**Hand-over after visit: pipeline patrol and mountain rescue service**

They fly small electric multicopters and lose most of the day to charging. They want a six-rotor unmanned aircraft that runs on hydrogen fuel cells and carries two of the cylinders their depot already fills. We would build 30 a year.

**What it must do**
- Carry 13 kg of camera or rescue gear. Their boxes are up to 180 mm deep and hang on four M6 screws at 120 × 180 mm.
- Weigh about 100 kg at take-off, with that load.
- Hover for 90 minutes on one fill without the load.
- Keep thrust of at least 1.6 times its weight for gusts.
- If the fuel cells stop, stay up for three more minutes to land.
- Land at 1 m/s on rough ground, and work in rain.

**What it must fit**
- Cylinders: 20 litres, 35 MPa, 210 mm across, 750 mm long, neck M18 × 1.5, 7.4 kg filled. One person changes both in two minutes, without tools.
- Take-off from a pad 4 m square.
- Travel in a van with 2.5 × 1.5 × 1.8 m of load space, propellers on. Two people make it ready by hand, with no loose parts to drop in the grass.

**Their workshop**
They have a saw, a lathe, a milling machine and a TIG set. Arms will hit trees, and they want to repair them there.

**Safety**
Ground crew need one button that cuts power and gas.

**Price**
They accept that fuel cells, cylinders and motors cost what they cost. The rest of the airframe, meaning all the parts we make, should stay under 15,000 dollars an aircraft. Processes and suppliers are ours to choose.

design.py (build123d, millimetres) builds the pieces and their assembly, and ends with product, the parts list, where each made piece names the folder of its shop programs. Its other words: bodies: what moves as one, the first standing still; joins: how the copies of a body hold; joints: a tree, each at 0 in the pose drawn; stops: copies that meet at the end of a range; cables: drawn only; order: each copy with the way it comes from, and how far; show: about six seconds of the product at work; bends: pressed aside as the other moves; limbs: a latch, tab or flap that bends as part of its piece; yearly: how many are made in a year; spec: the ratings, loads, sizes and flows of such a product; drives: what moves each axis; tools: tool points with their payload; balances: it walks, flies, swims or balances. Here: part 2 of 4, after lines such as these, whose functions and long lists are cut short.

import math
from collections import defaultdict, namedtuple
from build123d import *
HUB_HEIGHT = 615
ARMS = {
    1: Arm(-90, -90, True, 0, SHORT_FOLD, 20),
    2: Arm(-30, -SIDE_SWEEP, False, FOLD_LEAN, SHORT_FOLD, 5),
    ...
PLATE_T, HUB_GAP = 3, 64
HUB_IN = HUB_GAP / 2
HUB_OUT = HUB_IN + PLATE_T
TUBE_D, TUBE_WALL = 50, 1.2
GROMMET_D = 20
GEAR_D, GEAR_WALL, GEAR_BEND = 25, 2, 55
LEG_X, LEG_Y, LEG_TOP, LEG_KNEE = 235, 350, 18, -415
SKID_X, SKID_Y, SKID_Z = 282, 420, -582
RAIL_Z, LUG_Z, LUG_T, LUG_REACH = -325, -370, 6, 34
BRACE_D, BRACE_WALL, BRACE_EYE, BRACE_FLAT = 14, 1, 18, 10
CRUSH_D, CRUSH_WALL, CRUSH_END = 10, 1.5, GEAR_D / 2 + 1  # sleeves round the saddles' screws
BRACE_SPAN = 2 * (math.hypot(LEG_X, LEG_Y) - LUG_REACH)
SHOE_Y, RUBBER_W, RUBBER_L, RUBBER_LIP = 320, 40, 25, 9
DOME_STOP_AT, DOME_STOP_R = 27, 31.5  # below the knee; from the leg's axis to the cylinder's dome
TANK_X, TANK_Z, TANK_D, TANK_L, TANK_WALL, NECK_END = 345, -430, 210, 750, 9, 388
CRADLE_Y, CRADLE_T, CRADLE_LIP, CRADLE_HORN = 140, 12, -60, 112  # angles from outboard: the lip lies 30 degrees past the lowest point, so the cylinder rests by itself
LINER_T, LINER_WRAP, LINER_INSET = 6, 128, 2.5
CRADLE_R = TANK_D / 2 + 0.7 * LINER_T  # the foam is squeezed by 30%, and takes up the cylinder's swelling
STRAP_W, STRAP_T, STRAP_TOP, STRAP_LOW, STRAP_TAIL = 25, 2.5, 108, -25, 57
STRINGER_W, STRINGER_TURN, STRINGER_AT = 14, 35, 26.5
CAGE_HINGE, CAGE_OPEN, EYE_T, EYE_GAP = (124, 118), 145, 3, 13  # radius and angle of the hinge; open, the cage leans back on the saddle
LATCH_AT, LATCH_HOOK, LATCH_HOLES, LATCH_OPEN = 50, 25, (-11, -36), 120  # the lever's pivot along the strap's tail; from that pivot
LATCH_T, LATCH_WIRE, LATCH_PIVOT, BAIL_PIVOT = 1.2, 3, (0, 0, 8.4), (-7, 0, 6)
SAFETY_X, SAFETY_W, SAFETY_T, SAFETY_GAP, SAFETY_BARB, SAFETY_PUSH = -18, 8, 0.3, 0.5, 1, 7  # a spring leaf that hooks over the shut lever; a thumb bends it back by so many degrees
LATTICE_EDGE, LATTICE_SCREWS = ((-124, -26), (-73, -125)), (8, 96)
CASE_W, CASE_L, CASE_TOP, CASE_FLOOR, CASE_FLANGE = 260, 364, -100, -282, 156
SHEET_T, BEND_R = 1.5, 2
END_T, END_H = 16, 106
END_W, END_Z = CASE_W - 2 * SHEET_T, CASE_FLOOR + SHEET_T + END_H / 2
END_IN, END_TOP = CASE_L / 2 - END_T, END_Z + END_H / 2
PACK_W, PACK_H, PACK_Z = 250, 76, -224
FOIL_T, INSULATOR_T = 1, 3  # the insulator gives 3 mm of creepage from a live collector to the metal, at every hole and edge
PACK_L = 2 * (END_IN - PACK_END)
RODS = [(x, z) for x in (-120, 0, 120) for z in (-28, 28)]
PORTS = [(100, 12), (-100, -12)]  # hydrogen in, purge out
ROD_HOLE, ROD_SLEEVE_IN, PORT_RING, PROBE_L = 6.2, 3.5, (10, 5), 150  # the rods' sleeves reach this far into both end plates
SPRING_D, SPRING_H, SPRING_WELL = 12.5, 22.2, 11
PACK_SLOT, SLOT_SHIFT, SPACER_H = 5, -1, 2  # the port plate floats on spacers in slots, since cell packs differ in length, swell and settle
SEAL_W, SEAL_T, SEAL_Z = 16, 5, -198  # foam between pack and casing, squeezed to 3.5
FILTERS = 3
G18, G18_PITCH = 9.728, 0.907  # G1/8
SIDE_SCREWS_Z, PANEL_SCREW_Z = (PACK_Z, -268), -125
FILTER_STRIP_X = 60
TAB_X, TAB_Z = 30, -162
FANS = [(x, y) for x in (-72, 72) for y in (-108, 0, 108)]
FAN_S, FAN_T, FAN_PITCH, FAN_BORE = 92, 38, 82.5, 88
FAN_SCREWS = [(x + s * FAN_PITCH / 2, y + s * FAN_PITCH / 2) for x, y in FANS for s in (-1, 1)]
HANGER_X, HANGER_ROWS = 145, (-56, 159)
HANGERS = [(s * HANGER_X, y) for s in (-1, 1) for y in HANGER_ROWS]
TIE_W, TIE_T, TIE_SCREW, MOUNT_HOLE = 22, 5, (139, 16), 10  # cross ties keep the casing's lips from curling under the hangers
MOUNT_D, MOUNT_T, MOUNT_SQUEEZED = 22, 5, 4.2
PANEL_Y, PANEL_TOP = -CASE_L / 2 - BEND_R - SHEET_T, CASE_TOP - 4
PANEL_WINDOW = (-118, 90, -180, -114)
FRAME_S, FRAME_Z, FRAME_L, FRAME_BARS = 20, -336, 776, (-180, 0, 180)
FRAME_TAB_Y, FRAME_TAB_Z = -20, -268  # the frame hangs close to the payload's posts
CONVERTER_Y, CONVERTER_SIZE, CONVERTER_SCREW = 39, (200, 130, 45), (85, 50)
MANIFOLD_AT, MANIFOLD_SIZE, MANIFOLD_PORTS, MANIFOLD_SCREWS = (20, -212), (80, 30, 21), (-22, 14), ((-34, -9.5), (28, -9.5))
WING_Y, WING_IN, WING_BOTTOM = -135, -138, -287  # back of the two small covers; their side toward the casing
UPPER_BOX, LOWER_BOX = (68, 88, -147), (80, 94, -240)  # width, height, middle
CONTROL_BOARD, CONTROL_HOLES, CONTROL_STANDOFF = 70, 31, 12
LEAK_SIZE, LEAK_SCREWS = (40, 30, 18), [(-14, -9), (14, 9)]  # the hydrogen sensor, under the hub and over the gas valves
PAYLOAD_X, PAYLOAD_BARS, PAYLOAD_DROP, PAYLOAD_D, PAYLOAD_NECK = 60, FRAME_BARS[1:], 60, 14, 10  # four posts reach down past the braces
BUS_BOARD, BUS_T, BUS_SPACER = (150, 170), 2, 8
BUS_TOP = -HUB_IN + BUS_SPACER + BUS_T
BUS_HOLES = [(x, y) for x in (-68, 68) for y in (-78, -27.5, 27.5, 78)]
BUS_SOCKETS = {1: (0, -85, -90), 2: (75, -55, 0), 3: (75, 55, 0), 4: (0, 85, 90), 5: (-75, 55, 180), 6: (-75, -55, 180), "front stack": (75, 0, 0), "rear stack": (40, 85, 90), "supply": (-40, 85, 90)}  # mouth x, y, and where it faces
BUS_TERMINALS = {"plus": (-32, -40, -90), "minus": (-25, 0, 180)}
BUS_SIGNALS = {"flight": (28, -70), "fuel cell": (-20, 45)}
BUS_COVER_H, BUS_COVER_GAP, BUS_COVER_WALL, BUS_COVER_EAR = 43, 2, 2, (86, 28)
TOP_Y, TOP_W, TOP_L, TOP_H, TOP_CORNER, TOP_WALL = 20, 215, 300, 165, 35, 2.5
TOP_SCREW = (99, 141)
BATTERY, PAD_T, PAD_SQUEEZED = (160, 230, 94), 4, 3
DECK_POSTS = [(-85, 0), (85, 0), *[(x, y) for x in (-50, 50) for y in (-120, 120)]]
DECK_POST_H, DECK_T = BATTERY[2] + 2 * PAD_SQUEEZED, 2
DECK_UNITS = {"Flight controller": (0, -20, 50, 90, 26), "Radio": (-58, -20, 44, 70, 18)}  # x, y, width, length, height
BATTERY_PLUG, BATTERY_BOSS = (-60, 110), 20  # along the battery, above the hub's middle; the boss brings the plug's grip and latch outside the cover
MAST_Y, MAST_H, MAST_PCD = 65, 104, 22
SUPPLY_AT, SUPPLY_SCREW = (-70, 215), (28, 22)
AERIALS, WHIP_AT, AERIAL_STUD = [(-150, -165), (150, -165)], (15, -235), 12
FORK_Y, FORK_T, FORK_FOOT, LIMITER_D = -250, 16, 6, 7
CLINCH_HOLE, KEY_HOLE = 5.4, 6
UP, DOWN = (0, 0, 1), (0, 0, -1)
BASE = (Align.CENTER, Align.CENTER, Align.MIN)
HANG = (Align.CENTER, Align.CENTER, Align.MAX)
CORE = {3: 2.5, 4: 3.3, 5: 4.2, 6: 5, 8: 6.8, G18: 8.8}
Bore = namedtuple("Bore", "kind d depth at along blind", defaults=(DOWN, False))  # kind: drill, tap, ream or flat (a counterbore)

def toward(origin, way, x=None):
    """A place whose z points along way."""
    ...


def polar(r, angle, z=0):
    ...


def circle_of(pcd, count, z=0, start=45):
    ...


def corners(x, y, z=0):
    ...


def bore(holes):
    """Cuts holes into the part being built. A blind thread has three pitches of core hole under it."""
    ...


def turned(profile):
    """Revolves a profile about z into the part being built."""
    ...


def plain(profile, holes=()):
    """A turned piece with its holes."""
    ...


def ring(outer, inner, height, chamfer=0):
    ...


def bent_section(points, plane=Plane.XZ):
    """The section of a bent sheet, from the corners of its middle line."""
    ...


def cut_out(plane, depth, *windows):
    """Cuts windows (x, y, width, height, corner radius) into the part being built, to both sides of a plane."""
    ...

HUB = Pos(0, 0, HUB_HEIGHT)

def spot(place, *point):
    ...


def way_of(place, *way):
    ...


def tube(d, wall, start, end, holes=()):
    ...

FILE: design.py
def make_brace_lug():
    with BuildPart() as lug:
        with BuildSketch():
            with Locations((LUG_REACH, 0)):
                Circle(10)
                Rectangle(LUG_REACH - 6, 20, align=(Align.MAX, Align.CENTER))
                Circle(3.3, mode=Mode.SUBTRACT)
            Circle(GEAR_D / 2, mode=Mode.SUBTRACT)
        extrude(amount=LUG_T / 2, both=True)
    return lug.part


def make_brace_tube():
    return tube(BRACE_D, BRACE_WALL, BRACE_EYE - BRACE_SPAN / 2, BRACE_SPAN / 2 - BRACE_EYE)


BRACE_END = [(0, -10), (BRACE_D, -10, 1), (BRACE_D, BRACE_EYE), (BRACE_D - 2.1, BRACE_EYE), (BRACE_D - 2.1, BRACE_EYE + 24, 0.8), (0, BRACE_EYE + 24)]
BRACE_HOLE = Bore("drill", 6.6, BRACE_FLAT, (BRACE_FLAT / 2, 0, 0), (-1, 0, 0))
BRACE_FLAT_END = 13


def make_brace_end():
    with BuildPart() as end:
        turned(BRACE_END)
        with Locations(*[(s * (BRACE_FLAT / 2 + 2), 0, BRACE_FLAT_END) for s in (-1, 1)]):
            Box(4, BRACE_D, 30, align=HANG, mode=Mode.SUBTRACT)
        bore([BRACE_HOLE])
    return end.part


SHOE_R = HUB_HEIGHT + SKID_Z


def rubber_block(reach):
    """Snapped over a gear tube, whose axis is z, and bonded; its face lies this far toward -y."""
    with BuildPart() as block:
        with BuildSketch():
            with Locations((0, RUBBER_LIP)):
                RectangleRounded(RUBBER_W, RUBBER_LIP + reach, 5, align=(Align.CENTER, Align.MAX))
            Circle(GEAR_D / 2 + 0.05, mode=Mode.SUBTRACT)
        extrude(amount=RUBBER_L / 2, both=True)
    return block.part


def make_skid_shoe():
    """The four soles give about 10 mm in a landing at 1 m/s."""
    return rubber_block(SHOE_R)


def make_dome_stop():
    """One on each leg; between them the cylinder can't slide along its axis"""
    return rubber_block(DOME_STOP_R)


# ---------------------------------------------------------------- cylinders and cradles: x runs outboard from the cylinder's axis, y up and z forward

RAIL_SEAT, SKID_SEAT = Vector(LEG_X - TANK_X, RAIL_Z - TANK_Z), Vector(SKID_X - TANK_X, SKID_Z - TANK_Z)
LATTICE_START = Vector(LATTICE_EDGE[0])
LATTICE_WAY = (Vector(LATTICE_EDGE[1]) - LATTICE_START).normalized()
LATTICE_OUT = Vector(LATTICE_WAY.Y, -LATTICE_WAY.X)


STRAP_R, HINGE_AT = CRADLE_R + STRAP_T, Vector(polar(*CAGE_HINGE))
TAIL = toward(polar(STRAP_R, STRAP_LOW), polar(1, STRAP_LOW), polar(1, STRAP_LOW - 90))  # on the strap's straight tail: x runs down it, and z outward
HOOK_SCREW, HINGE_SCREW = (8, 10, 6, 11, 13, 5.5), (6, 20, 5, 9.5, 10, 4.5)  # ISO 7379: diameter and length of shoulder, thread and head
HOOK = TAIL * Pos(LATCH_AT + LATCH_HOOK - HOOK_SCREW[0] / 2, 0, BAIL_PIVOT[2] + LATCH_WIRE / 2 + 0.1 - HOOK_SCREW[1])  # a latch's bail lies under the head of a shoulder screw
CRADLE_HOLES = [
    *[Bore("tap", 6, 11, tuple(seat + Vector(CRUSH_END, 0)), (1, 0, 0), True) for seat in (RAIL_SEAT, SKID_SEAT)],
    Bore("tap", 6, 13, tuple(HOOK.position), polar(-1, STRAP_LOW), True),
    *[Bore("tap", 4, 9, tuple(LATTICE_START + LATTICE_WAY * t), tuple(-LATTICE_OUT), True) for t in LATTICE_SCREWS],
    Bore("drill", HINGE_SCREW[0] + 0.1, CRADLE_T, tuple(HINGE_AT + Vector(0, 0, CRADLE_T / 2))),
]


def cradle_outline():
    grip, lip = Vector(polar(GEAR_D / 2, 70)), CRADLE_R * math.sin(math.radians(STRAP_LOW - CRADLE_LIP)) - LATCH_AT - LATCH_HOOK + HOOK_SCREW[0] / 2
    low_grip = Vector(grip.X, -grip.Y)
    rest = HINGE_AT + (Vector(polar(STRAP_R, STRAP_TOP - 4)) - HINGE_AT).rotate(Axis.Z, CAGE_OPEN)  # the open strap lands on this corner
    points = [polar(100, CRADLE_HORN), polar(CRADLE_R + 6, CRADLE_HORN), HINGE_AT + Vector(4, 8), HINGE_AT + Vector(-7, 6), rest, RAIL_SEAT + grip, RAIL_SEAT + low_grip, (LATTICE_EDGE[0][0], 60), *LATTICE_EDGE,
              SKID_SEAT + grip, SKID_SEAT + low_grip, (-32, SKID_SEAT.Y + low_grip.Y), spot(HOOK, 16, 0, 0), spot(HOOK, lip, 0, 0), spot(HOOK, lip, 0, -30)]
    with BuildSketch() as outline:
        Polygon(*[tuple(p)[:2] for p in points], align=None)
        with Locations(HINGE_AT):
            Circle(10)
        Circle(CRADLE_R, mode=Mode.SUBTRACT)
        with Locations(RAIL_SEAT, SKID_SEAT):
            Circle(GEAR_D / 2, mode=Mode.SUBTRACT)
            Rectangle(2 * CRUSH_END, CRUSH_D + 4, mode=Mode.SUBTRACT)  # seat of the crush sleeve, with room for its weld
    return outline.sketch


CRADLE_WINDOWS = [[(-48, -113), (-22, -120), (-22, -149), (-32, -139), (-56, -127)], [(-10, -122), (14, -121), (34, -119), (-10, -143)]]


def make_tank_saddle():
    with BuildPart() as saddle:
        extrude(cradle_outline(), CRADLE_T / 2, both=True)
        with BuildSketch() as windows:
            for window in CRADLE_WINDOWS:
                Polygon(*window[::-1], align=None)
            fillet(windows.vertices(), 4)
        extrude(amount=CRADLE_T / 2, both=True, mode=Mode.SUBTRACT)
        bore(CRADLE_HOLES)
    return saddle.part


def make_tank_strap():
    """Hinged at its top; a toggle latch on its tail draws it onto the foam."""
    middle = CRADLE_R + STRAP_T / 2
    with BuildPart() as strap:
        with BuildSketch():
            with BuildLine():
                band = CenterArc((0, 0), middle, STRAP_LOW, STRAP_TOP - STRAP_LOW)
                Line(band @ 0, spot(TAIL, STRAP_TAIL, 0, -STRAP_T / 2))
            trace(line_width=STRAP_T)
        extrude(amount=STRAP_W / 2, both=True)
        bore([Bore("drill", 4.5, STRAP_T, spot(TAIL, LATCH_AT + x, 0, 0), way_of(TAIL, *DOWN)) for x in LATCH_HOLES])
    return strap.part


def make_strap_eye():
    """Two are welded on edge to the top of a strap, one each side of the saddle."""
    with BuildPart() as eye:
        with BuildSketch():
            with Locations(HINGE_AT):
                Circle(9)
            with Locations(polar(STRAP_R + 2, STRAP_TOP), polar(STRAP_R + 2, STRAP_TOP - 14)):
                Circle(4)
            make_hull()
            Circle(STRAP_R, mode=Mode.SUBTRACT)
            with Locations(HINGE_AT):
                Circle(HINGE_SCREW[0] / 2 + 0.15, mode=Mode.SUBTRACT)
        extrude(amount=EYE_T / 2, both=True)
    return eye.part


LEVER_W, LEVER_R, LEVER_TAIL, BAIL_Y = 17, 6.6, -47, 11


def make_latch_base():
    wide, ear = LEVER_W - 2 * LATCH_T - 0.3, LEVER_R - LATCH_T - 0.3
    with BuildPart() as base:
        with BuildSketch(Plane.XZ):  # two ears carry the pivot
            with Locations((0, LATCH_PIVOT[2])):
                Circle(ear)
                Rectangle(2 * ear, LATCH_PIVOT[2], align=(Align.CENTER, Align.MAX))
        extrude(amount=wide / 2, both=True)
        Box(3 * ear, wide - 2 * LATCH_T, 40, mode=Mode.SUBTRACT)
        with Locations((ear, 0, 0)):
            Box(42 + ear, wide, LATCH_T, align=(Align.MAX, Align.CENTER, Align.MIN))
        with Locations(toward(LATCH_PIVOT, (0, 1, 0))):
            Cylinder(LATCH_WIRE / 2, LEVER_W + 1.4)
        bore([Bore("drill", 4.3, LATCH_T, (x, 0, 0), UP) for x in LATCH_HOLES])
    return base.part


def make_latch_lever():
    top = LATCH_PIVOT[2] + LEVER_R
    with BuildPart() as lever:
        with BuildSketch(Plane.XZ):
            for at, r in ((LATCH_PIVOT[::2], LEVER_R), (BAIL_PIVOT[::2], LATCH_WIRE / 2 + LATCH_T), ((0.72 * LEVER_TAIL, top - LATCH_T), LATCH_T)):
                with Locations(at):
                    Circle(r)
            make_hull()
        extrude(amount=LEVER_W / 2, both=True)
        with Locations((0, 0, top - LATCH_T), (46, 0, top + 1)):
            Box(100, LEVER_W - 2 * LATCH_T, 20, align=HANG, mode=Mode.SUBTRACT)
        with BuildSketch(Plane.XZ):  # the finger tab
            Polygon(*[(f * LEVER_TAIL, top + k * LATCH_T) for f, k in ((0.7, -1), (0.85, -1), (1, 1), (1, 2), (0.85, 0), (0.7, 0))], align=None)
        extrude(amount=LEVER_W / 2, both=True)
        with Locations(toward(LATCH_PIVOT, (0, 1, 0)), toward(BAIL_PIVOT, (0, 1, 0))):
            Cylinder(LATCH_WIRE / 2 + 0.05, 2 * LEVER_W, mode=Mode.SUBTRACT)
        with Locations((SAFETY_X + SAFETY_GAP, 0, top)):
            Box(12, SAFETY_W + 1, 4 * LATCH_T, align=(Align.MAX, Align.CENTER, Align.CENTER), mode=Mode.SUBTRACT)
    return lever.part


def make_latch_bail():
    x, _, z = BAIL_PIVOT
    back, front, inside = x - LATCH_WIRE / 2, LATCH_HOOK + LATCH_WIRE / 2, LEVER_W / 2 - LATCH_T
    with BuildPart() as bail:
        with BuildLine() as wire:
            FilletPolyline((back, -BAIL_Y, z), (front, -BAIL_Y, z), (front, BAIL_Y, z), (back, BAIL_Y, z), radius=4)
        with BuildSketch(Plane((back, -BAIL_Y, z), z_dir=(1, 0, 0))):
            Circle(LATCH_WIRE / 2)
        sweep(path=wire.wire())
        with Locations(*[toward((x, s * inside, z), (0, s, 0)) for s in (-1, 1)]):  # its ends turn in, through the lever
            Cylinder(LATCH_WIRE / 2 - 0.02, BAIL_Y - inside, align=BASE)
    return bail.part


def make_latch_safety():
    x, t, tip, over = SAFETY_X, SAFETY_T, SAFETY_X + SAFETY_GAP + SAFETY_BARB, LATCH_PIVOT[2] + LEVER_R + 0.1
    with BuildPart() as leaf:
        with BuildSketch(Plane.XZ):
            Polygon((x - t, LATCH_T), (x, LATCH_T), (x, over), (tip, over), (tip, over + t), (x - 1, over + 6), (x - 1 - t, over + 6), (tip - t, over + t), (x - t, over + t), align=None)
        extrude(amount=SAFETY_W / 2, both=True)
    return leaf.part


def flat(length, width, t, r=2, holes=(), windows=()):
    """A cut blank along x, with round holes (d, x, y) and windows."""
    with BuildPart() as blank:
        with BuildSketch():
            RectangleRounded(length, width, r)
            for d, x, y in holes:
                with Locations((x, y)):
                    Circle(d / 2, mode=Mode.SUBTRACT)
        extrude(amount=t)
        if windows:
            cut_out(Plane.XY, t, *windows)
    return blank.part


def make_strap_stringer():
    return flat(2 * CRADLE_Y + STRAP_W, STRINGER_W, STRAP_T)


LATTICE_W = LATTICE_SCREWS[1] - LATTICE_SCREWS[0]


def make_cradle_lattice():
    pitch, half = 2 * CRADLE_Y / 5, LATTICE_W / 2 - 5
    with BuildPart() as lattice:
        add(flat(2 * CRADLE_Y + 16, LATTICE_W + 16, 2, 4, [(4.5, x, y) for x, y, _ in corners(CRADLE_Y, LATTICE_W / 2)]))
        with BuildSketch() as windows:
            for k in range(-2, 3):
                s = -1 if k % 2 else 1
                Polygon(*[(k * pitch - 42, -s * half), (k * pitch + 42, -s * half), (k * pitch, s * half)][::s], align=None)
            Rectangle(2 * CRADLE_Y - 20, LATTICE_W, mode=Mode.INTERSECT)
            fillet(windows.vertices(), 3)
        extrude(amount=2, dir=UP, mode=Mode.SUBTRACT)
    return lattice.part


def make_tank_liner():
    """A strip of firm foam; one is bonded into each saddle and each strap."""
    with BuildPart() as liner:
        with BuildSketch(Plane.XZ):
            with Locations((CRADLE_R - LINER_T / 2, 0)):
                Rectangle(LINER_T, CRADLE_T)
        revolve(revolution_arc=LINER_WRAP)
    return liner.part


def make_cylinder():
    """Carbon wound over an aluminium liner; neck M18 x 1.5 at +z."""
    with BuildPart() as tank:
        with BuildSketch(Plane.XZ):
            SlotOverall(TANK_L, TANK_D, rotation=90)
            with Locations((0, NECK_END)):
                Rectangle(38, 30, align=(Align.CENTER, Align.MAX))
            SlotOverall(TANK_L - 2 * TANK_WALL, TANK_D - 2 * TANK_WALL, rotation=90, mode=Mode.SUBTRACT)
            split(bisect_by=Plane.YZ)
        revolve()
        bore([Bore("drill", 18, 40, (0, 0, NECK_END))])
    return tank.part


VALVE_OUTLET, VALVE_SOCKET = (36, 0, 26), (34, 0, 9)


def make_cylinder_valve():
    """Hand wheel, solenoid shut-off, excess-flow check, pressure transducer, two regulator stages, thermal relief, filling port and gauge in one body"""
    with BuildPart() as valve:
        turned([(0, -18), (18, -18, 1), (18, 0), (42, 0, 1), (42, 44, 1), (30, 44), (30, 52), (12, 52), (12, 57), (38, 57, 2), (38, 67, 2), (0, 67)])
        for turn, d, length in ((0, 12, VALVE_OUTLET[0]), (90, 24, 32), (180, 14, 34), (270, 16, 38)):  # outlet, gauge, relief, filling port
            with Locations(toward((0, 0, VALVE_OUTLET[2]), polar(1, turn))):
                Cylinder(d / 2, length, align=BASE)
        with Locations(toward((0, 0, VALVE_SOCKET[2]), (1, 0, 0))):
            Cylinder(6, VALVE_SOCKET[0], align=BASE)
        bore([Bore("drill", 4, 18 + VALVE_OUTLET[2] + 2, (0, 0, -18), UP), Bore("drill", 3.5, VALVE_OUTLET[0], VALVE_OUTLET, (-1, 0, 0))])
    return valve.part


# ---------------------------------------------------------------- fuel cell module: +y faces the other module

END_RIB, END_POCKET_DEPTH = 5, 12
END_SCREWS = [
    *[Bore("tap", 5, 12, (s * END_W / 2, z - PACK_Z, END_T / 2), (-s, 0, 0), True) for s in (-1, 1) for z in SIDE_SCREWS_Z],
    *[Bore("tap", 5, 12, (x, END_TOP - PACK_Z, END_T / 2), (0, -1, 0), True) for x in (-FILTER_STRIP_X, FILTER_STRIP_X)],
]
PORT_PLATE_HOLES = [*[Bore("flat", SPRING_D + 0.5, SPRING_WELL, (x, z, END_T), DOWN, True) for x, z in RODS], *[Bore("drill", 6.5, END_T - SPRING_WELL, (x, z, END_T - SPRING_WELL)) for x, z in RODS],
                    *[Bore("tap", G18, END_T, (-x, z, END_T)) for x, z in PORTS], Bore("tap", 5, END_T, (0, 0, END_T))]
BLIND_PLATE_HOLES = [*[Bore("tap", 5, END_T - ROD_SLEEVE_IN, (x, z, END_T)) for x, z in RODS], *[Bore("flat", 6.5, ROD_SLEEVE_IN, (x, z, 0), UP, True) for x, z in RODS]]
POCKET_Z, POCKET_H = -8, 82


def end_plate_pockets():
    with BuildSketch() as pockets:
        with Locations(*[(x, POCKET_Z) for x in (-48, 48)]):
            Rectangle(74, POCKET_H)
            for turn in (48, -48):
                Rectangle(120, END_RIB, rotation=turn, mode=Mode.SUBTRACT)
        with Locations(*[(x, POCKET_Z) for x, _ in PORTS]):
            Rectangle(20, POCKET_H)
        with Locations(*[(-x, z) for x, z in PORTS]):  # the valves' seats
            Rectangle(20, 28, mode=Mode.SUBTRACT)
        with Locations((-PORTS[0][0], 30)):
            Rectangle(20, 10, mode=Mode.SUBTRACT)
        fillet(pockets.vertices(), 4.5)
    return pockets.sketch


def end_plate(holes):
    """Its origin lies on the cells' axis, on the face toward them."""
    with BuildPart() as plate:
        with BuildSketch() as outline:
            with Locations((0, END_Z - PACK_Z)):
                Rectangle(END_W, END_H)
            chamfer(outline.vertices(), 3)
        extrude(amount=END_T)
        extrude(Pos(0, 0, END_T) * end_plate_pockets(), END_POCKET_DEPTH, dir=DOWN, mode=Mode.SUBTRACT)
        bore(holes + END_SCREWS)
    return plate.part


def make_port_plate():
    return end_plate(PORT_PLATE_HOLES)


def make_blind_plate():
    return end_plate(BLIND_PLATE_HOLES)


FILTER_H = END_TOP - PACK_Z - PACK_H / 2
FOIL_HOLES = [(ROD_HOLE, 0, 0), *[(ROD_HOLE, x, z) for x, z in RODS], *[(PORT_RING[0] + 2 * PORT_RING[1] + 0.2, s * x, z) for x, z in PORTS for s in (-1, 1)]]  # insulator and collector are the O-rings' glands


def make_stack_insulator():
    """It rises to the end plate's top, behind the collector's tab."""
    with BuildPart() as foil:
        with BuildSketch():
            with Locations((0, -PACK_H / 2 - 4)):
                RectangleRounded(PACK_W + 4, PACK_H + FILTER_H + 3.5, 2, align=(Align.CENTER, Align.MIN))
        extrude(amount=INSULATOR_T)
        bore([Bore("drill", d, INSULATOR_T, (x, y, INSULATOR_T)) for d, x, y in FOIL_HOLES])
    return foil.part


def make_plenum_seal():
    """Keeps the fans from drawing air past the pack's sides."""
    return flat(PACK_L - 1, SEAL_W, SEAL_T)


def make_current_collector():
    with BuildPart() as collector:
        add(flat(PACK_W, PACK_H, FOIL_T, 2, FOIL_HOLES))
        with BuildSketch():
            with Locations((-TAB_X, TAB_Z - PACK_Z)):
                Circle(12)
                Rectangle(24, 30, align=(Align.CENTER, Align.MAX))
                Circle(3.3, mode=Mode.SUBTRACT)
        extrude(amount=FOIL_T)
    return collector.part


def make_cell_pack():
    """150 open-cathode cells with their gaskets; one air slot is drawn for each six cells"""
    with BuildPart() as pack:
        Box(PACK_W, PACK_L, PACK_H)
        with GridLocations(96, PACK_L / 25, 2, 25):
            Box(82, 6, PACK_H, mode=Mode.SUBTRACT)
        bore([Bore("drill", d, PACK_L, (x, PACK_L / 2, z), (0, -1, 0)) for d, places in ((ROD_HOLE, RODS), (8, PORTS), (3.5, [(0, 0)])) for x, z in places])
    return pack.part


def make_air_filter():
    """Narrow enough to be drawn out through a side window."""
    with BuildPart() as panel:
        Box(END_W - 0.2, PACK_L / FILTERS - 0.2, FILTER_H, align=BASE)
        with Locations((0, 0, FILTER_H)):
            with GridLocations(1, 20, 1, 5):
                Box(PACK_W - 16, 13, 13, rotation=(45, 0, 0), mode=Mode.SUBTRACT)  # pleats
    return panel.part


END_SCREW_Y = END_IN + END_T / 2
PANEL_HOLES = [*[(5.5, -END_SCREW_Y, z) for z in SIDE_SCREWS_Z], (4.5, -END_SCREW_Y, PANEL_SCREW_Z)]
SLOT_W = LIMITER_D + 0.3
CASE_WINDOWS = [*[((a + b) / 2, -144, b - a, 56, 6) for a, b in ((-150, HANGER_ROWS[0] - 18), (HANGER_ROWS[0] + 18, 130))],  # a pillar stands under the hanger
                *[(END_SCREW_Y + SLOT_SHIFT, z, SLOT_W + PACK_SLOT, SLOT_W, 3.6) for z in SIDE_SCREWS_Z]]
TIE_SCREWS = [(u, y + v) for y in HANGER_ROWS for u, v, _ in corners(*TIE_SCREW)]


def make_filter_strip():
    return flat(CASE_L, 14, SHEET_T, 2, [(5.5, -END_SCREW_Y, 0)], [(END_SCREW_Y + SLOT_SHIFT, 0, SLOT_W + PACK_SLOT, SLOT_W, 3.6)])


def wall_holes(half_width, places):
    """Holes (d, y, z) through both upright walls of a bent piece."""
    return [Bore("drill", d, SHEET_T, (s * half_width, y, z), (-s, 0, 0)) for s in (-1, 1) for d, y, z in places]


CASE_WALL, CASE_LIP, CASE_BOTTOM = (CASE_W - SHEET_T) / 2, CASE_TOP - SHEET_T / 2, CASE_FLOOR + SHEET_T / 2
CASING_LINE = [(-CASE_FLANGE, CASE_LIP), (-CASE_WALL, CASE_LIP), (-CASE_WALL, CASE_BOTTOM), (CASE_WALL, CASE_BOTTOM), (CASE_WALL, CASE_LIP), (CASE_FLANGE, CASE_LIP)]


def make_casing():
    """The stack's housing and fan shroud: air comes in at the top and the windows, and leaves through the floor."""
    with BuildPart() as casing:
        extrude(bent_section(CASING_LINE), CASE_L / 2, both=True)
        cut_out(Plane.YZ, CASE_W / 2, *CASE_WINDOWS)
        bore([Bore("drill", d, SHEET_T, (u, v, CASE_FLOOR), UP) for d, places in ((FAN_BORE, FANS), (CLINCH_HOLE, FAN_SCREWS)) for u, v in places])
        bore([Bore("drill", d, SHEET_T, (u, v, CASE_TOP)) for d, places in ((MOUNT_HOLE, HANGERS), (4.5, TIE_SCREWS)) for u, v in places])
        bore(wall_holes(CASE_W / 2, [*PANEL_HOLES, (CLINCH_HOLE, FRAME_TAB_Y, FRAME_TAB_Z)]))
        bore([Bore("drill", CLINCH_HOLE, SHEET_T, (-CASE_W / 2, MANIFOLD_AT[0] - u, MANIFOLD_AT[1] + v), (1, 0, 0)) for u, v in MANIFOLD_SCREWS])
    return casing.part


TIE_HOLES = [Bore("tap", 4, TIE_T, p) for p in corners(*TIE_SCREW, TIE_T)]


def make_cross_tie():
    with BuildPart() as tie:
        with BuildSketch() as outline:
            Rectangle(2 * HANGER_X, TIE_W)
            with Locations((-HANGER_X + 1, 0), (HANGER_X - 1, 0)):
                Rectangle(24, 2 * TIE_SCREW[1] + 14)
            fillet(outline.vertices(), 4)
            with Locations((-HANGER_X, 0), (HANGER_X, 0)):
                Circle(MOUNT_HOLE / 2, mode=Mode.SUBTRACT)
        extrude(amount=TIE_T)
        bore(TIE_HOLES)
    return tie.part


PANEL_FLANGE = -CASE_L / 2 + 18
PANEL_SIDE, PANEL_FACE = (CASE_W + SHEET_T) / 2, PANEL_Y + SHEET_T / 2
PANEL_LINE = [(-PANEL_SIDE, PANEL_FLANGE), (-PANEL_SIDE, PANEL_FACE), (PANEL_SIDE, PANEL_FACE), (PANEL_SIDE, PANEL_FLANGE)]


def make_end_panel():
    x0, x1, z0, z1 = PANEL_WINDOW
    with BuildPart() as panel:
        extrude(bent_section(PANEL_LINE, Plane.XY.offset(CASE_FLOOR)), PANEL_TOP - CASE_FLOOR, dir=UP)
        cut_out(Plane.XZ.offset(-PANEL_FACE), SHEET_T, ((x0 + x1) / 2, (z0 + z1) / 2, x1 - x0, z1 - z0, 3))
        bore(wall_holes(CASE_W / 2 + SHEET_T, PANEL_HOLES))
    return panel.part


GRILLE_T = 1


def make_fan_grille():
    slots = [(x, y + v, round(2 * math.sqrt((FAN_BORE / 2) ** 2 - v * v)), 8, 3) for x, y in FANS for v in range(-35, 36, 10)]
    return flat(CASE_W - 8, CASE_L - 6, GRILLE_T, 6, [(4.5, x, y) for x, y in FAN_SCREWS], slots)


def make_fan_frame():
    with BuildPart() as frame:
        with BuildSketch():
            RectangleRounded(FAN_S, FAN_S, 5)
            Circle(FAN_BORE / 2, mode=Mode.SUBTRACT)
        extrude(amount=FAN_T)
        Cylinder(22, 4, align=BASE)
        for turn in (0, 90):
            Box(FAN_S - 2, 4, 4, rotation=(0, 0, turn), align=BASE)
        bore([Bore("drill", 4.4, FAN_T, p, UP) for p in corners(FAN_PITCH / 2, FAN_PITCH / 2)])
    return frame.part


def make_fan_rotor():
    with BuildPart() as rotor:
        with Locations((0, 0, 4)):
            Cylinder(21, FAN_T - 6, align=BASE)
        with Locations((0, 0, FAN_T / 2 + 1)):
            with PolarLocations(29, 7):
                Box(24, 30, 1.5, rotation=(52, 0, 0))
    return rotor.part


GAS_VALVE_BARB, GAS_VALVE_LEAD = (18, 0, 16), (10, 0, 27)  # the barb clears the tie rods as the valve is screwed in


def make_gas_valve():
    with BuildPart() as valve:
        turned([(0, -8), (G18, -8, 0.6), (G18, 0), (18, 0), (18, 21), (20, 21), (20, 34, 1), (0, 34)])
        with Locations(toward((0, 0, GAS_VALVE_BARB[2]), (1, 0, 0))):
            Cylinder(4, GAS_VALVE_BARB[0], align=BASE)
        bore([Bore("drill", 4, 27, (0, 0, -8), UP), Bore("drill", 3.5, GAS_VALVE_BARB[0], GAS_VALVE_BARB, (-1, 0, 0))])
    return valve.part


PROBE_STEM, PROBE_LEAD = 8, (3.5, 0, 9)


def make_temperature_probe():
    """Its insulated tip lies between the cells, near the middle of the pack."""
    with BuildPart() as probe:
        turned([(0, -PROBE_L), (3, -PROBE_L, 0.6), (3, -PROBE_STEM), (5, -PROBE_STEM, 0.5), (5, 0), (7, 0), (7, 13, 0.6), (0, 13)])
        with BuildSketch():
            RegularPolygon(4, 6, major_radius=False)
        extrude(amount=4)
    return probe.part


MANIFOLD_HOLES = [
    Bore("drill", CORE[G18], MANIFOLD_SIZE[0], (MANIFOLD_SIZE[0] / 2, 0, MANIFOLD_SIZE[2] / 2), (-1, 0, 0)),
    *[Bore("tap", G18, 10, (s * MANIFOLD_SIZE[0] / 2, 0, MANIFOLD_SIZE[2] / 2), (-s, 0, 0), True) for s in (-1, 1)],  # sensor and relief valve
    *[Bore("tap", G18, 10, (x, s * MANIFOLD_SIZE[1] / 2, MANIFOLD_SIZE[2] / 2), (0, -s, 0), True) for x in MANIFOLD_PORTS for s in (-1, 1)],
    *[Bore("drill", 4.5, MANIFOLD_SIZE[2], (x, y, MANIFOLD_SIZE[2])) for x, y in MANIFOLD_SCREWS],
]


def make_manifold():
    with BuildPart() as block:
        with BuildSketch():
            RectangleRounded(*MANIFOLD_SIZE[:2], 3)
        extrude(amount=MANIFOLD_SIZE[2])
        bore(MANIFOLD_HOLES)
    return block.part


FITTING_L, COUPLING_L, SENSOR_L, RELIEF_L = 20, 36, 40, 34


def fitting(length, d, passage):
    """A hexagon with a G1/8 stem under it and a round body over it."""
    with BuildPart() as part:
        turned([(passage, -7), (G18, -7, 0.6), (G18, 0), (d, 0), (d, length, 1), (passage, length)])
        with BuildSketch():
            RegularPolygon(8.5, 6, major_radius=False)
            Circle(4, mode=Mode.SUBTRACT)
        extrude(amount=6)
    return part.part


HANGER_D, HANGER_SHOULDER, HANGER_FOOT = 18, CASE_TOP + TIE_T + MOUNT_SQUEEZED, CASE_TOP - SHEET_T - MOUNT_SQUEEZED  # screwed hard to the hub; the rubber is at the casing, so it can't swing
HANGER = [(0, HANGER_FOOT), (8, HANGER_FOOT, 0.4), (8, HANGER_SHOULDER), (MOUNT_D, HANGER_SHOULDER, 0.5), (MOUNT_D, HANGER_SHOULDER + 3, 0.5), (HANGER_D, HANGER_SHOULDER + 3), (HANGER_D, -HUB_OUT, 0.5), (0, -HUB_OUT)]
HANGER_HOLES = [Bore("tap", 5, 12, (0, 0, -HUB_OUT), DOWN, True), Bore("tap", 5, 12, (0, 0, HANGER_FOOT), UP, True)]
HANGER_CAP_T = 2.5

HANGER_CAP = ring(MOUNT_D, 5.5, HANGER_CAP_T, 0.3)


def make_hanger():
    return plain(HANGER, HANGER_HOLES)


def make_hanger_cap():
    return plain(HANGER_CAP)


def make_mount_ring():
    return plain(ring(MOUNT_D, 8.2, MOUNT_T))


LEAK_HOLES = [Bore("tap", 4, 9, (x, -y, 0), UP, True) for x, y in LEAK_SCREWS]
CONVERTER_HOLES = [Bore("tap", 5, 12, p, DOWN, True) for p in corners(*CONVERTER_SCREW)]


def make_converter():
    width, length, height = CONVERTER_SIZE
    with BuildPart() as case:
        with BuildSketch(Plane.XY.offset(-4)):
            RectangleRounded(width, length, 6)
        extrude(amount=-height)
        with Locations((0, 0, -4 - height)):
            with GridLocations(12, 1, 15, 1):
                Box(7, length, 14, align=BASE, mode=Mode.SUBTRACT)  # fins, in the intake air
        with Locations(*corners(*CONVERTER_SCREW)):
            Cylinder(7, 4, align=HANG)
        bore(CONVERTER_HOLES)
    return case.part


# ---------------------------------------------------------------- payload frame, which also guards the fans

FRAME_WALL, RAIL_WALL = 1.5, 3  # the rails carry the payload between the tabs in a landing


def frame_bar(length, mitred, wall=FRAME_WALL):
    """Square tube along x; a mitred bar has its long side at +y. It is vented for welding."""
    cut = FRAME_S * mitred
    with BuildPart() as bar:
        with BuildSketch():
            Polygon((cut - length / 2, -FRAME_S / 2), (length / 2 - cut, -FRAME_S / 2), (length / 2, FRAME_S / 2), (-length / 2, FRAME_S / 2), align=None)
        extrude(amount=FRAME_S / 2, both=True)
        Box(length, FRAME_S - 2 * wall, FRAME_S - 2 * wall, mode=Mode.SUBTRACT)
        bore(frame_holes(length))
    return bar.part


def frame_holes(length):
    if length < CASE_W:  # a cross bar
        return [Bore("drill", PAYLOAD_NECK, FRAME_S, (s * PAYLOAD_X, 0, FRAME_S / 2)) for s in (-1, 1)]
    return [Bore("drill", 5.5, FRAME_S, (s * (length / 2 - 50), 0, FRAME_S / 2)) for s in (-1, 1)]


def make_frame_rail():
    return frame_bar(FRAME_L, True, RAIL_WALL)


def make_frame_end():
    return frame_bar(CASE_W, True)


def make_frame_bar():
    return frame_bar(CASE_W - 2 * FRAME_S, False)


PAYLOAD_POST = [(0, -PAYLOAD_DROP), (PAYLOAD_D, -PAYLOAD_DROP, 0.5), (PAYLOAD_D, 0), (PAYLOAD_NECK - 0.1, 0), (PAYLOAD_NECK - 0.1, FRAME_S + 1, 0.5), (0, FRAME_S + 1)]
PAYLOAD_HOLE = Bore("tap", 6, 15, (0, 0, -PAYLOAD_DROP), UP, True)


def make_payload_post():
    """Welded through both walls of a cross bar. The payload is screwed to it from below, clear of the braces and 85 mm under the fans"""
    return plain(PAYLOAD_POST, [PAYLOAD_HOLE])


FRAME_TAB_L, FRAME_TAB_T = FRAME_TAB_Z + 10 - FRAME_Z + 5, 3


def make_frame_tab():
    return flat(FRAME_TAB_L, 25, FRAME_TAB_T, 2, [(4.5, FRAME_TAB_L / 2 - 10, 0)])


# ---------------------------------------------------------------- the two small boxes at the front left; they are drawn on the front module

WING_X = -CASE_W / 2 - SHEET_T
WING_DEPTH = WING_Y - SHEET_T - PANEL_Y
WING_LINE = [(WING_X - SHEET_T / 2, PANEL_Y + 1), (WING_X - SHEET_T / 2, WING_Y - SHEET_T / 2), (WING_IN - LOWER_BOX[0], WING_Y - SHEET_T / 2)]
CONTACTOR_SIZE, CONTACTOR_SCREW, CONTACTOR_POLE, CONTACTOR_DROP = (46, 50, 44), 14, 12, -9
CONTACTOR_SHIFT = -6  # from the middle of its cover, so that its inner lead rises clear of the casing's lip
COIL_HOLE, COIL_HOLE_Y = 10, 28


def box_place(box):
    """The middle of a small cover's open back: z runs forward and y up."""
    return toward((WING_IN - box[0] / 2, WING_Y - SHEET_T, box[2]), (0, -1, 0), (1, 0, 0))


def box_screws(box):
    w, h, _ = box
    return [(0, s * (h / 2 - 5), 0) for s in (-1, 1)] if box == LOWER_BOX else [(s * (w / 2 - 5), -s * (h / 2 - 5), 0) for s in (-1, 1)]


def make_wing_bracket():
    upper, lower = box_place(UPPER_BOX), box_place(LOWER_BOX)
    holes = [*[(3.2, spot(box_place(b), *p)) for b in (UPPER_BOX, LOWER_BOX) for p in box_screws(b)], *[(4.2, spot(lower, *p)) for p in corners(CONTROL_HOLES, CONTROL_HOLES)],
             *[(4.5, spot(upper, CONTACTOR_SHIFT + s * CONTACTOR_SCREW, CONTACTOR_DROP - s * CONTACTOR_SCREW, 0)) for s in (-1, 1)], (COIL_HOLE, spot(upper, CONTACTOR_SHIFT, COIL_HOLE_Y, 0))]
    with BuildPart() as bracket:
        extrude(bent_section(WING_LINE, Plane.XY.offset(WING_BOTTOM)), PANEL_TOP - WING_BOTTOM, dir=UP)
        cut_out(Plane(lower), 3, (0, 0, 46, 16, 2))
        bore([Bore("drill", d, SHEET_T, p, (0, 1, 0)) for d, p in holes])
        bore([Bore("drill", d, SHEET_T, (WING_X, v, z), (-1, 0, 0)) for d, v, z in PANEL_HOLES])
    return bracket.part


def small_cover(box, slots=()):
    w, h, _ = box
    with BuildPart() as cover:
        with BuildSketch():
            RectangleRounded(w, h, 3)
        extrude(amount=WING_DEPTH)
        fillet(cover.edges().group_by(Axis.Z)[-1], 1.5)
        Box(w - 4, h - 4, WING_DEPTH - 2, align=BASE, mode=Mode.SUBTRACT)
        with Locations(*box_screws(box)):
            Cylinder(3.6, WING_DEPTH - 1, align=BASE)
        bore([Bore("drill", 2.3, 11, p, UP) for p in box_screws(box)])
        if slots:
            cut_out(Plane.XZ.offset(-h / 2), 2.5, *slots)
        if box == LOWER_BOX:
            cut_out(Plane.XY.offset(WING_DEPTH), 0.8, (6, 8, 3, 46, 1.4))  # a blind groove
    return cover.part


def make_contactor_cover():
    return small_cover(UPPER_BOX, [(CONTACTOR_SHIFT + s * CONTACTOR_POLE, 10, 11, 36, 5) for s in (-1, 1)])


def make_controller_cover():
    return small_cover(LOWER_BOX)


LEAD_SEAL_T, PLUG_SEAL_T, PLUG_SEAL_GRIP = 1, 3, 1


def make_lead_seal():
    """Bonded over the slots in the contactor's cover; each lead is pushed in through a slit"""
    with BuildPart() as seal:
        with BuildSketch():
            RectangleRounded(48, 34, 2, align=(Align.CENTER, Align.MIN))
            with Locations(*[(s * CONTACTOR_POLE, CONTACTOR_SIZE[2] / 2) for s in (-1, 1)]):
                Circle(4.5, mode=Mode.SUBTRACT)
                Rectangle(0.5, CONTACTOR_SIZE[2], align=(Align.CENTER, Align.MAX), mode=Mode.SUBTRACT)
        extrude(amount=LEAD_SEAL_T)
    return seal.part


def make_plug_seal():
    """Closes the bracket's window, and is stretched round the harness plug"""
    return flat(54, 26, PLUG_SEAL_T, 3, windows=[(0, 0, *[size - 2 * PLUG_SEAL_GRIP for size in HARNESS_PLUG[:2]], 0.5)])


CONTACTOR_HOLES = [Bore("tap", 4, 9, (s * CONTACTOR_SCREW, -s * CONTACTOR_SCREW, 0), UP, True) for s in (-1, 1)]


def make_contactor():
    with BuildPart() as contactor:
        with BuildSketch():
            RectangleRounded(*CONTACTOR_SIZE[:2], 6)
        extrude(amount=CONTACTOR_SIZE[2])
        with Locations(*[toward((s * CONTACTOR_POLE, CONTACTOR_SIZE[1] / 2, CONTACTOR_SIZE[2] / 2), (0, 1, 0)) for s in (-1, 1)]):
            Cylinder(7, 14, align=BASE)
        bore(CONTACTOR_HOLES)
    return contactor.part


CONTROL_T = 1.6


def make_controller_board():
    return flat(CONTROL_BOARD, CONTROL_BOARD, CONTROL_T, 2, [(3.2, x, y) for x, y, _ in corners(CONTROL_HOLES, CONTROL_HOLES)])


POLE_PIN, POLE_PINS = 2.8, [(x, y) for y in (7.5, -7.5) for x in (-5.5, 0)]  # two to a pole, from the middle of a socket; x points out of its mouth
TERMINAL_PIN, TERMINAL_PINS = 1.9, [(x, y) for x in (-5.1, -1.7, 1.7, 5.1) for y in (-5.1, -1.7, 1.7, 5.1)]


def socket_middle(key):
    x, y, facing = BUS_SOCKETS[key]
    return Pos(x, y) * Rot(0, 0, facing) * Pos(-POWER_PLUG[2] / 2, 0)


FUSE_AT, FUSE_PINS = -22, [(x, y) for x in (6, -6) for y in (-3, 3)]  # an arm's fuse lies behind its socket


def make_distribution_board():
    poles = [(POLE_PIN, *tuple(spot(socket_middle(key), *pin))[:2]) for key in BUS_SOCKETS for pin in POLE_PINS]
    poles += [(POLE_PIN, *tuple(spot(socket_middle(n), FUSE_AT + x, y))[:2]) for n in ARMS for x, y in FUSE_PINS]
    terminals = [(TERMINAL_PIN, x + u, y + v) for x, y, _ in BUS_TERMINALS.values() for u, v in TERMINAL_PINS]
    return flat(*BUS_BOARD, BUS_T, 3, [*[(4.3, x, y) for x, y in BUS_HOLES], *poles, *terminals])


def make_bus_cover():
    """Keeps fingers and rain off the live board; it drops over the plugs and the battery's leads"""
    width, length = (size + 2 * BUS_COVER_GAP for size in BUS_BOARD)
    with BuildPart() as cover:
        with BuildSketch():
            RectangleRounded(width + 2 * BUS_COVER_WALL, length + 2 * BUS_COVER_WALL, 4 + BUS_COVER_WALL)
        extrude(amount=BUS_COVER_H)
        fillet(cover.edges().group_by(Axis.Z)[-1], 2)
        with BuildSketch():
            with Locations((0, -BUS_COVER_EAR[1]), (0, BUS_COVER_EAR[1])):
                SlotCenterToCenter(2 * BUS_COVER_EAR[0], 14)
        extrude(amount=4)
        cut_out(Plane.XY, BUS_COVER_H - BUS_COVER_WALL, (0, 0, width, length, 4))
        for x, y, facing in BUS_SOCKETS.values():
            with Locations(Pos(x, y) * Rot(0, 0, facing)):
                Box(12, POWER_PLUG[0] + 1, HUB_IN + BUS_TOP + POWER_PLUG[1] + 0.5, align=BASE, mode=Mode.SUBTRACT)
        for x, y, facing in BUS_TERMINALS.values():
            cut_out(Plane((x, y, 0), x_dir=polar(1, facing + 90), z_dir=polar(1, facing)).offset(50), 10, (0, 0, 10, 2 * CLIP_H + 10, 4.9))
        cut_out(Plane.XY.offset(BUS_COVER_H), BUS_COVER_WALL, *[(x, y, SIGNAL_PLUG[0] + 2, SIGNAL_PLUG[1] + 2, 1) for x, y in BUS_SIGNALS.values()])
        bore([Bore("drill", 4.5, 4, p, UP) for p in corners(*BUS_COVER_EAR)])
    return cover.part


# ---------------------------------------------------------------- plugs and terminals

POWER_PLUG, HARNESS_PLUG, SIGNAL_PLUG = (24, 12, 20), (40, 10, 10), (14, 6, 7)  # width, height, length of the socket and of the plug's grip


def socket(size):
    """A keyed socket whose mouth lies at z = 0 and faces +z."""
    w, h, length = size
    with BuildPart() as part:
        Box(w, h, length, align=HANG)
        extrude(plug_key(size, 0), -length / 2, mode=Mode.SUBTRACT)
    return part.part


def plug_key(size, play):
    with BuildSketch() as key:
        Rectangle(size[0] - 2.4 - play, size[1] - 2.4 - play)
        chamfer(key.vertices().group_by(Axis.X)[-1], size[1] / 6)
    return key.sketch


def plug(size):
    with BuildPart() as part:
        Box(*size, align=BASE)
        extrude(plug_key(size, -0.04), -size[2] / 2)
    return part.part


TERMINAL_H, LUG_THICK, LUG_END, LUG_RISE = 16, 2, 28, 5.5


def make_power_terminal():
    with BuildPart() as terminal:
        Box(14, 14, TERMINAL_H, align=BASE)
        bore([Bore("tap", 6, 12, (0, 0, TERMINAL_H), DOWN, True)])
    return terminal.part


CLIP_H = BUS_TOP + TERMINAL_H + LUG_RISE + HUB_IN
CLIP_HOLE = Bore("tap", 4, 10, (0, 0, 0), UP, True)


def make_cable_clip():
    """Takes the weight of a battery lead off its terminal"""
    with BuildPart() as clip:
        Cylinder(4, CLIP_H, align=BASE)
        with Locations(toward((0, 0, CLIP_H), (1, 0, 0))):
            Cylinder(7.5, 10)
            Cylinder(4.6, 10, mode=Mode.SUBTRACT)
        bore([CLIP_HOLE])
    return clip.part


def make_cable_lug():
    with BuildPart() as lug:
        with BuildSketch():
            with Locations((5, 0)):
                SlotOverall(24, 14)
            Circle(3.2, mode=Mode.SUBTRACT)
        extrude(amount=LUG_THICK)
        with Locations(toward((LUG_END, 0, LUG_RISE), (-1, 0, 0))):
            Cylinder(LUG_RISE - 0.2, 16, align=BASE)
    return lug.part


def make_terminal_boot():
    """Slid down a stack's lead over lug, tab and nut; its neck grips the lug's barrel."""
    with BuildPart() as boot:
        with Locations((3.5, 0, 0)):
            Box(31, 28, 26)
        fillet(boot.edges().filter_by(Axis.X), 2)
        with Locations(toward((LUG_END, 0, LUG_RISE), (-1, 0, 0))):
            Cylinder(7, 10, align=BASE)
            Cylinder(LUG_RISE - 0.5, 12, align=BASE, mode=Mode.SUBTRACT)
        with Locations((2.5, 0, 0)):
            Box(30, 25, 23, mode=Mode.SUBTRACT)
    return boot.part


# ---------------------------------------------------------------- on top of the hub

BATTERY_SOCKET = (36, 16, 30)
BATTERY_MOUTH = toward((-BATTERY[0] / 2 - BATTERY_BOSS, BATTERY_PLUG[0], BATTERY_PLUG[1] - HUB_OUT - PAD_SQUEEZED), (-1, 0, 0), (0, 1, 0))
TOP_TAPER = 4


def top_outline(inset, z):
    with BuildSketch(Plane.XY.offset(z)) as outline:
        Rectangle(TOP_W - 2 * inset, TOP_L - 2 * inset)
        chamfer(outline.vertices(), TOP_CORNER - 0.6 * inset)
        fillet(outline.vertices(), 8)
    return outline.sketch


def make_top_cover():
    with BuildPart() as cover:
        loft([top_outline(0, 0), top_outline(TOP_TAPER, TOP_H - 4), top_outline(TOP_TAPER + 4, TOP_H)], ruled=True)
        with BuildSketch():  # a foot in each cut corner
            for x, y, _ in corners(*TOP_SCREW):
                with Locations((x, y)):
                    Circle(7)
                    Rectangle(18, 14, rotation=math.degrees(math.atan2(math.copysign(1, y), math.copysign(1, x))), align=(Align.MAX, Align.CENTER))
        extrude(amount=4)
        loft([top_outline(TOP_WALL, 0), top_outline(TOP_TAPER + TOP_WALL, TOP_H - 5), top_outline(TOP_TAPER + TOP_WALL + 2, TOP_H - 3)], ruled=True, mode=Mode.SUBTRACT)
        cut_out(Plane.YZ.offset(-TOP_W / 2), 10, (BATTERY_PLUG[0], BATTERY_PLUG[1] - HUB_OUT, BATTERY_SOCKET[0] + 8, BATTERY_SOCKET[1] + 8, 3))
        cut_out(Plane.XZ.offset(-TOP_L / 2), 10, *[(0, z, 100, 4, 1.9) for z in range(36, TOP_H - 5, 12)])  # vents at the back, right up to the roof so that no gas gathers
        bore([*[Bore("drill", 4.5, 4, p, UP) for p in corners(*TOP_SCREW)], Bore("drill", 8, 3, (0, MAST_Y, TOP_H)), *[Bore("drill", 3.4, 3, (x, MAST_Y + y, TOP_H)) for x, y, _ in circle_of(MAST_PCD, 3)]])
    return cover.part


def make_battery():
    with BuildPart() as pack:
        Box(*BATTERY, align=BASE)
        fillet(pack.edges().filter_by(Axis.Z), 8)
        with Locations(BATTERY_MOUTH):
            Box(BATTERY_SOCKET[0] + 4, BATTERY_SOCKET[1] + 4, BATTERY_BOSS, align=HANG)
        extrude(BATTERY_MOUTH * plug_key(BATTERY_SOCKET, 0), BATTERY_SOCKET[2] / 2, dir=(1, 0, 0), mode=Mode.SUBTRACT)
    return pack.part


def make_battery_pad():
    return flat(BATTERY[0] - 6, BATTERY[1] - 6, PAD_T, 8, windows=[(0, y, 120, 84, 12) for y in (-52, 52)])


def unit_holes(width, length):
    return [Bore("tap", 3, 7, (s * (width / 2 - 5), s * (length / 2 - 5), 0), UP, True) for s in (-1, 1)]


def make_deck():
    screws = [(3.4, x + h.at[0], y + h.at[1]) for x, y, w, length, _ in DECK_UNITS.values() for h in unit_holes(w, length)]
    return flat(184, 254, DECK_T, 28, [*[(4.5, x, y) for x, y in DECK_POSTS], *screws], [(0, 70, 120, 60, 10), (55, -20, 30, 90, 10)])


def electronics_case(width, length, height, holes):
    with BuildPart() as case:
        Box(width, length, height, align=BASE)
        chamfer(case.edges().filter_by(Axis.Z), 2)
        with Locations((0, 0, height)):
            Box(width - 16, length - 24, 1, align=HANG, mode=Mode.SUBTRACT)
        bore(holes)
    return case.part


def deck_unit(name):
    _, _, width, length, height = DECK_UNITS[name]
    return electronics_case(width, length, height, unit_holes(width, length))


SUPPLY_SIZE = (68, 56, 24)
SUPPLY_HOLES = [Bore("tap", 4, 9, p, UP, True) for p in corners(*SUPPLY_SCREW)]
MAST_D, MAST_WALL, MAST_SEAT = 12, 1, 3
MAST_FOOT = [(9, 0), (30, 0, 0.5), (30, 5, 0.5), (16, 5), (16, 20, 0.5), (MAST_D + 0.1, 20, 0.5), (MAST_D + 0.1, MAST_SEAT), (9, MAST_SEAT)]
MAST_HOLES = [Bore("tap", 3, 5, p, UP) for p in circle_of(MAST_PCD, 3)]


def make_mast_foot():
    return plain(MAST_FOOT, MAST_HOLES)


def make_mast():
    return tube(MAST_D, MAST_WALL, MAST_SEAT, MAST_H)


def make_satellite_antenna():
    with BuildPart() as puck:
        turned([(12.1, -8), (60, -8, 2), (60, 10, 5), (0, 10), (0, 0), (12.1, 0)])
    return puck.part


def make_stub_aerial():
    return plain([(0, -AERIAL_STUD), (6, -AERIAL_STUD, 0.5), (6, 0), (14, 0), (14, 24), (11, 30), (7, 88, 2), (0, 88)])


def make_whip_aerial():
    with BuildPart() as aerial:
        turned([(0, -AERIAL_STUD), (6, -AERIAL_STUD, 0.5), (6, 0), (12, 0), (12, 14), (0, 14)])
        with BuildLine() as wire:
            FilletPolyline((0, 0, 10), (0, 0, 28), (-92, 0, 178), (-60, 0, 178), radius=10)
        with BuildSketch(Plane.XY.offset(10)):
            Circle(3)
        sweep(path=wire.wire())
    return aerial.part


def make_stop_button():
    return plain([(0, -16), (22, -16, 1), (22, 0), (29, 0), (29, 10), (18, 10), (18, 17), (40, 17, 1), (40, 29, 6), (0, 29)])


def make_stop_contacts():
    with BuildPart() as block:
        Box(30, 36, 38, align=HANG)
        Cylinder(11, 15, align=HANG, mode=Mode.SUBTRACT)
    return block.part


# ---------------------------------------------------------------- standard parts

HEADS = {"ISO4762": {4: (7, 4, 3), 5: (8.5, 5, 4), 6: (10, 6, 5)}, "ISO7380": {3: (5.7, 1.65, 2), 4: (7.6, 2.2, 2.5), 5: (9.5, 2.75, 3), 6: (10.5, 3.3, 4), 8: (14, 4.4, 5)}}  # head diameter, height, key


def screw(standard, d, length):
    head, height, key = HEADS[standard][d]
    crown = [(head, height, d / 12)] if standard == "ISO4762" else [(head, 0.15 * height), (0.9 * head, 0.42 * height), (0.68 * head, 0.76 * height), (1.2 * key, height)]
    with BuildPart() as part:
        turned([(0, -length), (d, -length, 0.12 * d), (d, 0), (head, 0), *crown, (0, height)])
        with BuildSketch(Plane.XY.offset(height)):
            RegularPolygon(key / 2, 6, major_radius=False)
        extrude(amount=-0.55 * height, mode=Mode.SUBTRACT)
    return part.part


def make_tapping_screw():
    with BuildPart() as part:
        turned([(0, -9.5), (2.9, -9.5, 0.8), (2.9, 0), (5.6, 0), (5.6, 2.2, 0.9), (0, 2.2)])
        with Locations((0, 0, 2.2)):
            for turn in (0, 90):
                Box(2.8, 0.6, 1.2, rotation=(0, 0, turn), align=HANG, mode=Mode.SUBTRACT)
    return part.part


def hexagon(across, d, height, collar=0):
    """A lock nut, with the collar of its insert, or a standoff."""
    with BuildPart() as part:
        with BuildSketch():
            RegularPolygon(across / 2, 6, major_radius=False)
        extrude(amount=height)
        if collar:
            Cylinder(0.47 * across, height + collar, align=BASE)
        Cylinder(d / 2, height + collar, align=BASE, mode=Mode.SUBTRACT)
    return part.part


def shoulder_screw(d, length, thread, reach, head, height):
    """Its origin lies on the end of the shoulder."""
    with BuildPart() as part:
        turned([(0, -reach), (thread, -reach, 0.6), (thread, 0), (d, 0), (d, length), (head, length), (head, length + height, 0.5), (0, length + height)])
        with BuildSketch(Plane.XY.offset(length + height)):
            RegularPolygon(d / 4, 6, major_radius=False)
        extrude(amount=-0.55 * height, mode=Mode.SUBTRACT)
    return part.part


def o_ring(inner, cord):
    with BuildPart() as part:
        Torus((inner + cord) / 2, cord / 2)
    return part.part


def edging(width, length, corner):
    """A rubber channel round a window of a hub plate, where cables pass."""
    with BuildPart() as strip:
        for grow, z, height in ((0.2, 0, PLATE_T), (2.4, -1, 1), (2.4, PLATE_T, 1)):
            with BuildSketch(Plane.XY.offset(z)):
                RectangleRounded(width + grow, length + grow, corner + grow / 2)
                RectangleRounded(width - 3, length - 3, corner - 1.5, mode=Mode.SUBTRACT)
            extrude(amount=height)
    return strip.part


def make_panel_grommet():
    hole, low = COIL_HOLE, -SHEET_T
    return plain([(7, 2, 0.4), (7, low - 2, 0.4), (14, low - 2, 0.8), (14, low), (hole, low), (hole, 0), (14, 0), (14, 2, 0.8)])


def make_grommet():
    """Drawn as it lies on the arm tube, whose axis is x."""
    with BuildPart() as part:
        Cylinder(TUBE_D / 2 + 1.5, 40, rotation=(0, 90, 0))
        Cylinder(TUBE_D / 2 - TUBE_WALL - 1.2, 40, rotation=(0, 90, 0), mode=Mode.SUBTRACT)
        Cylinder(GROMMET_D / 2 + 0.5, TUBE_D, align=BASE, mode=Mode.INTERSECT)
        Cylinder(GROMMET_D / 2 - 2, TUBE_D, align=BASE, mode=Mode.SUBTRACT)
    return part.part


def make_disc_springs():
    """Ten nests of three, 24 high when free and 21 when flat: they follow 1.8 of settling and 1.2 of swelling. Six such packs press the cells with 0.5 MPa. Drawn as one sleeve"""
    return plain(ring(SPRING_D, 6.2, SPRING_H))


def dowel(d, length):
    return plain([(0, 0), (d, 0, d / 10), (d, length, d / 10), (0, length)])


# ---------------------------------------------------------------- every copy's place, in the order of assembly

# Every screw without a lock nut goes in with medium threadlocker, and those of the tube clamps get 1.5 N m; the joins have no word for either

at, bodies, joins, joints, stops, drives, bends, limbs = defaultdict(list), defaultdict(list, frame=[]), [], [], [], [], [], []


class Steps(list):
    """The steps of one group. Places are given in the hub's frame."""

    def put(self, name, *places, way=UP, travel=60, on=None, **words):
        """Puts a copy at each place, coming from way in its own frame. Gives the first copy's name, or all names if there are several."""
        copies, step = [], None
        for place in places:
            at[name].append(HUB * place)
            copies.append(f"{name}-{len(at[name])}")
            source = [round(v, 6) for v in way_of(place, *way)]
            if step is None or step["from"] != source:
                self.append(step := {"put": [], "from": source, "travel": travel, **words})
            step["put"].append(copies[-1])
        if on:
            bodies[on] += copies
        return copies if len(copies) > 1 else copies[0]

    def unit(self, names, place, on=(None, None), **words):
        """Puts the parts of a bought unit in one step."""
        copies = [self.put(name, place, on=body, **words) for name, body in zip(names, on)]
        del self[1 - len(names):]
        self[-1]["put"] = copies
        return copies

    def group(self, name, steps, way, travel=100, **words):
        self += [{"group": name, "steps": list(steps)}, {"put": ["@" + name], "from": [round(v, 6) for v in way], "travel": travel, **words}]


def join(kind, first, *others):
    joins.extend([first, other, kind] for other in others)


def on_top(place, points):
    return [place * Pos(p) for p in points]


def beneath(place, points):
    return [place * Pos(p) * Rot(180, 0, 0) for p in points]


BEARING = ("Bearing outer ring", "Bearing inner ring")
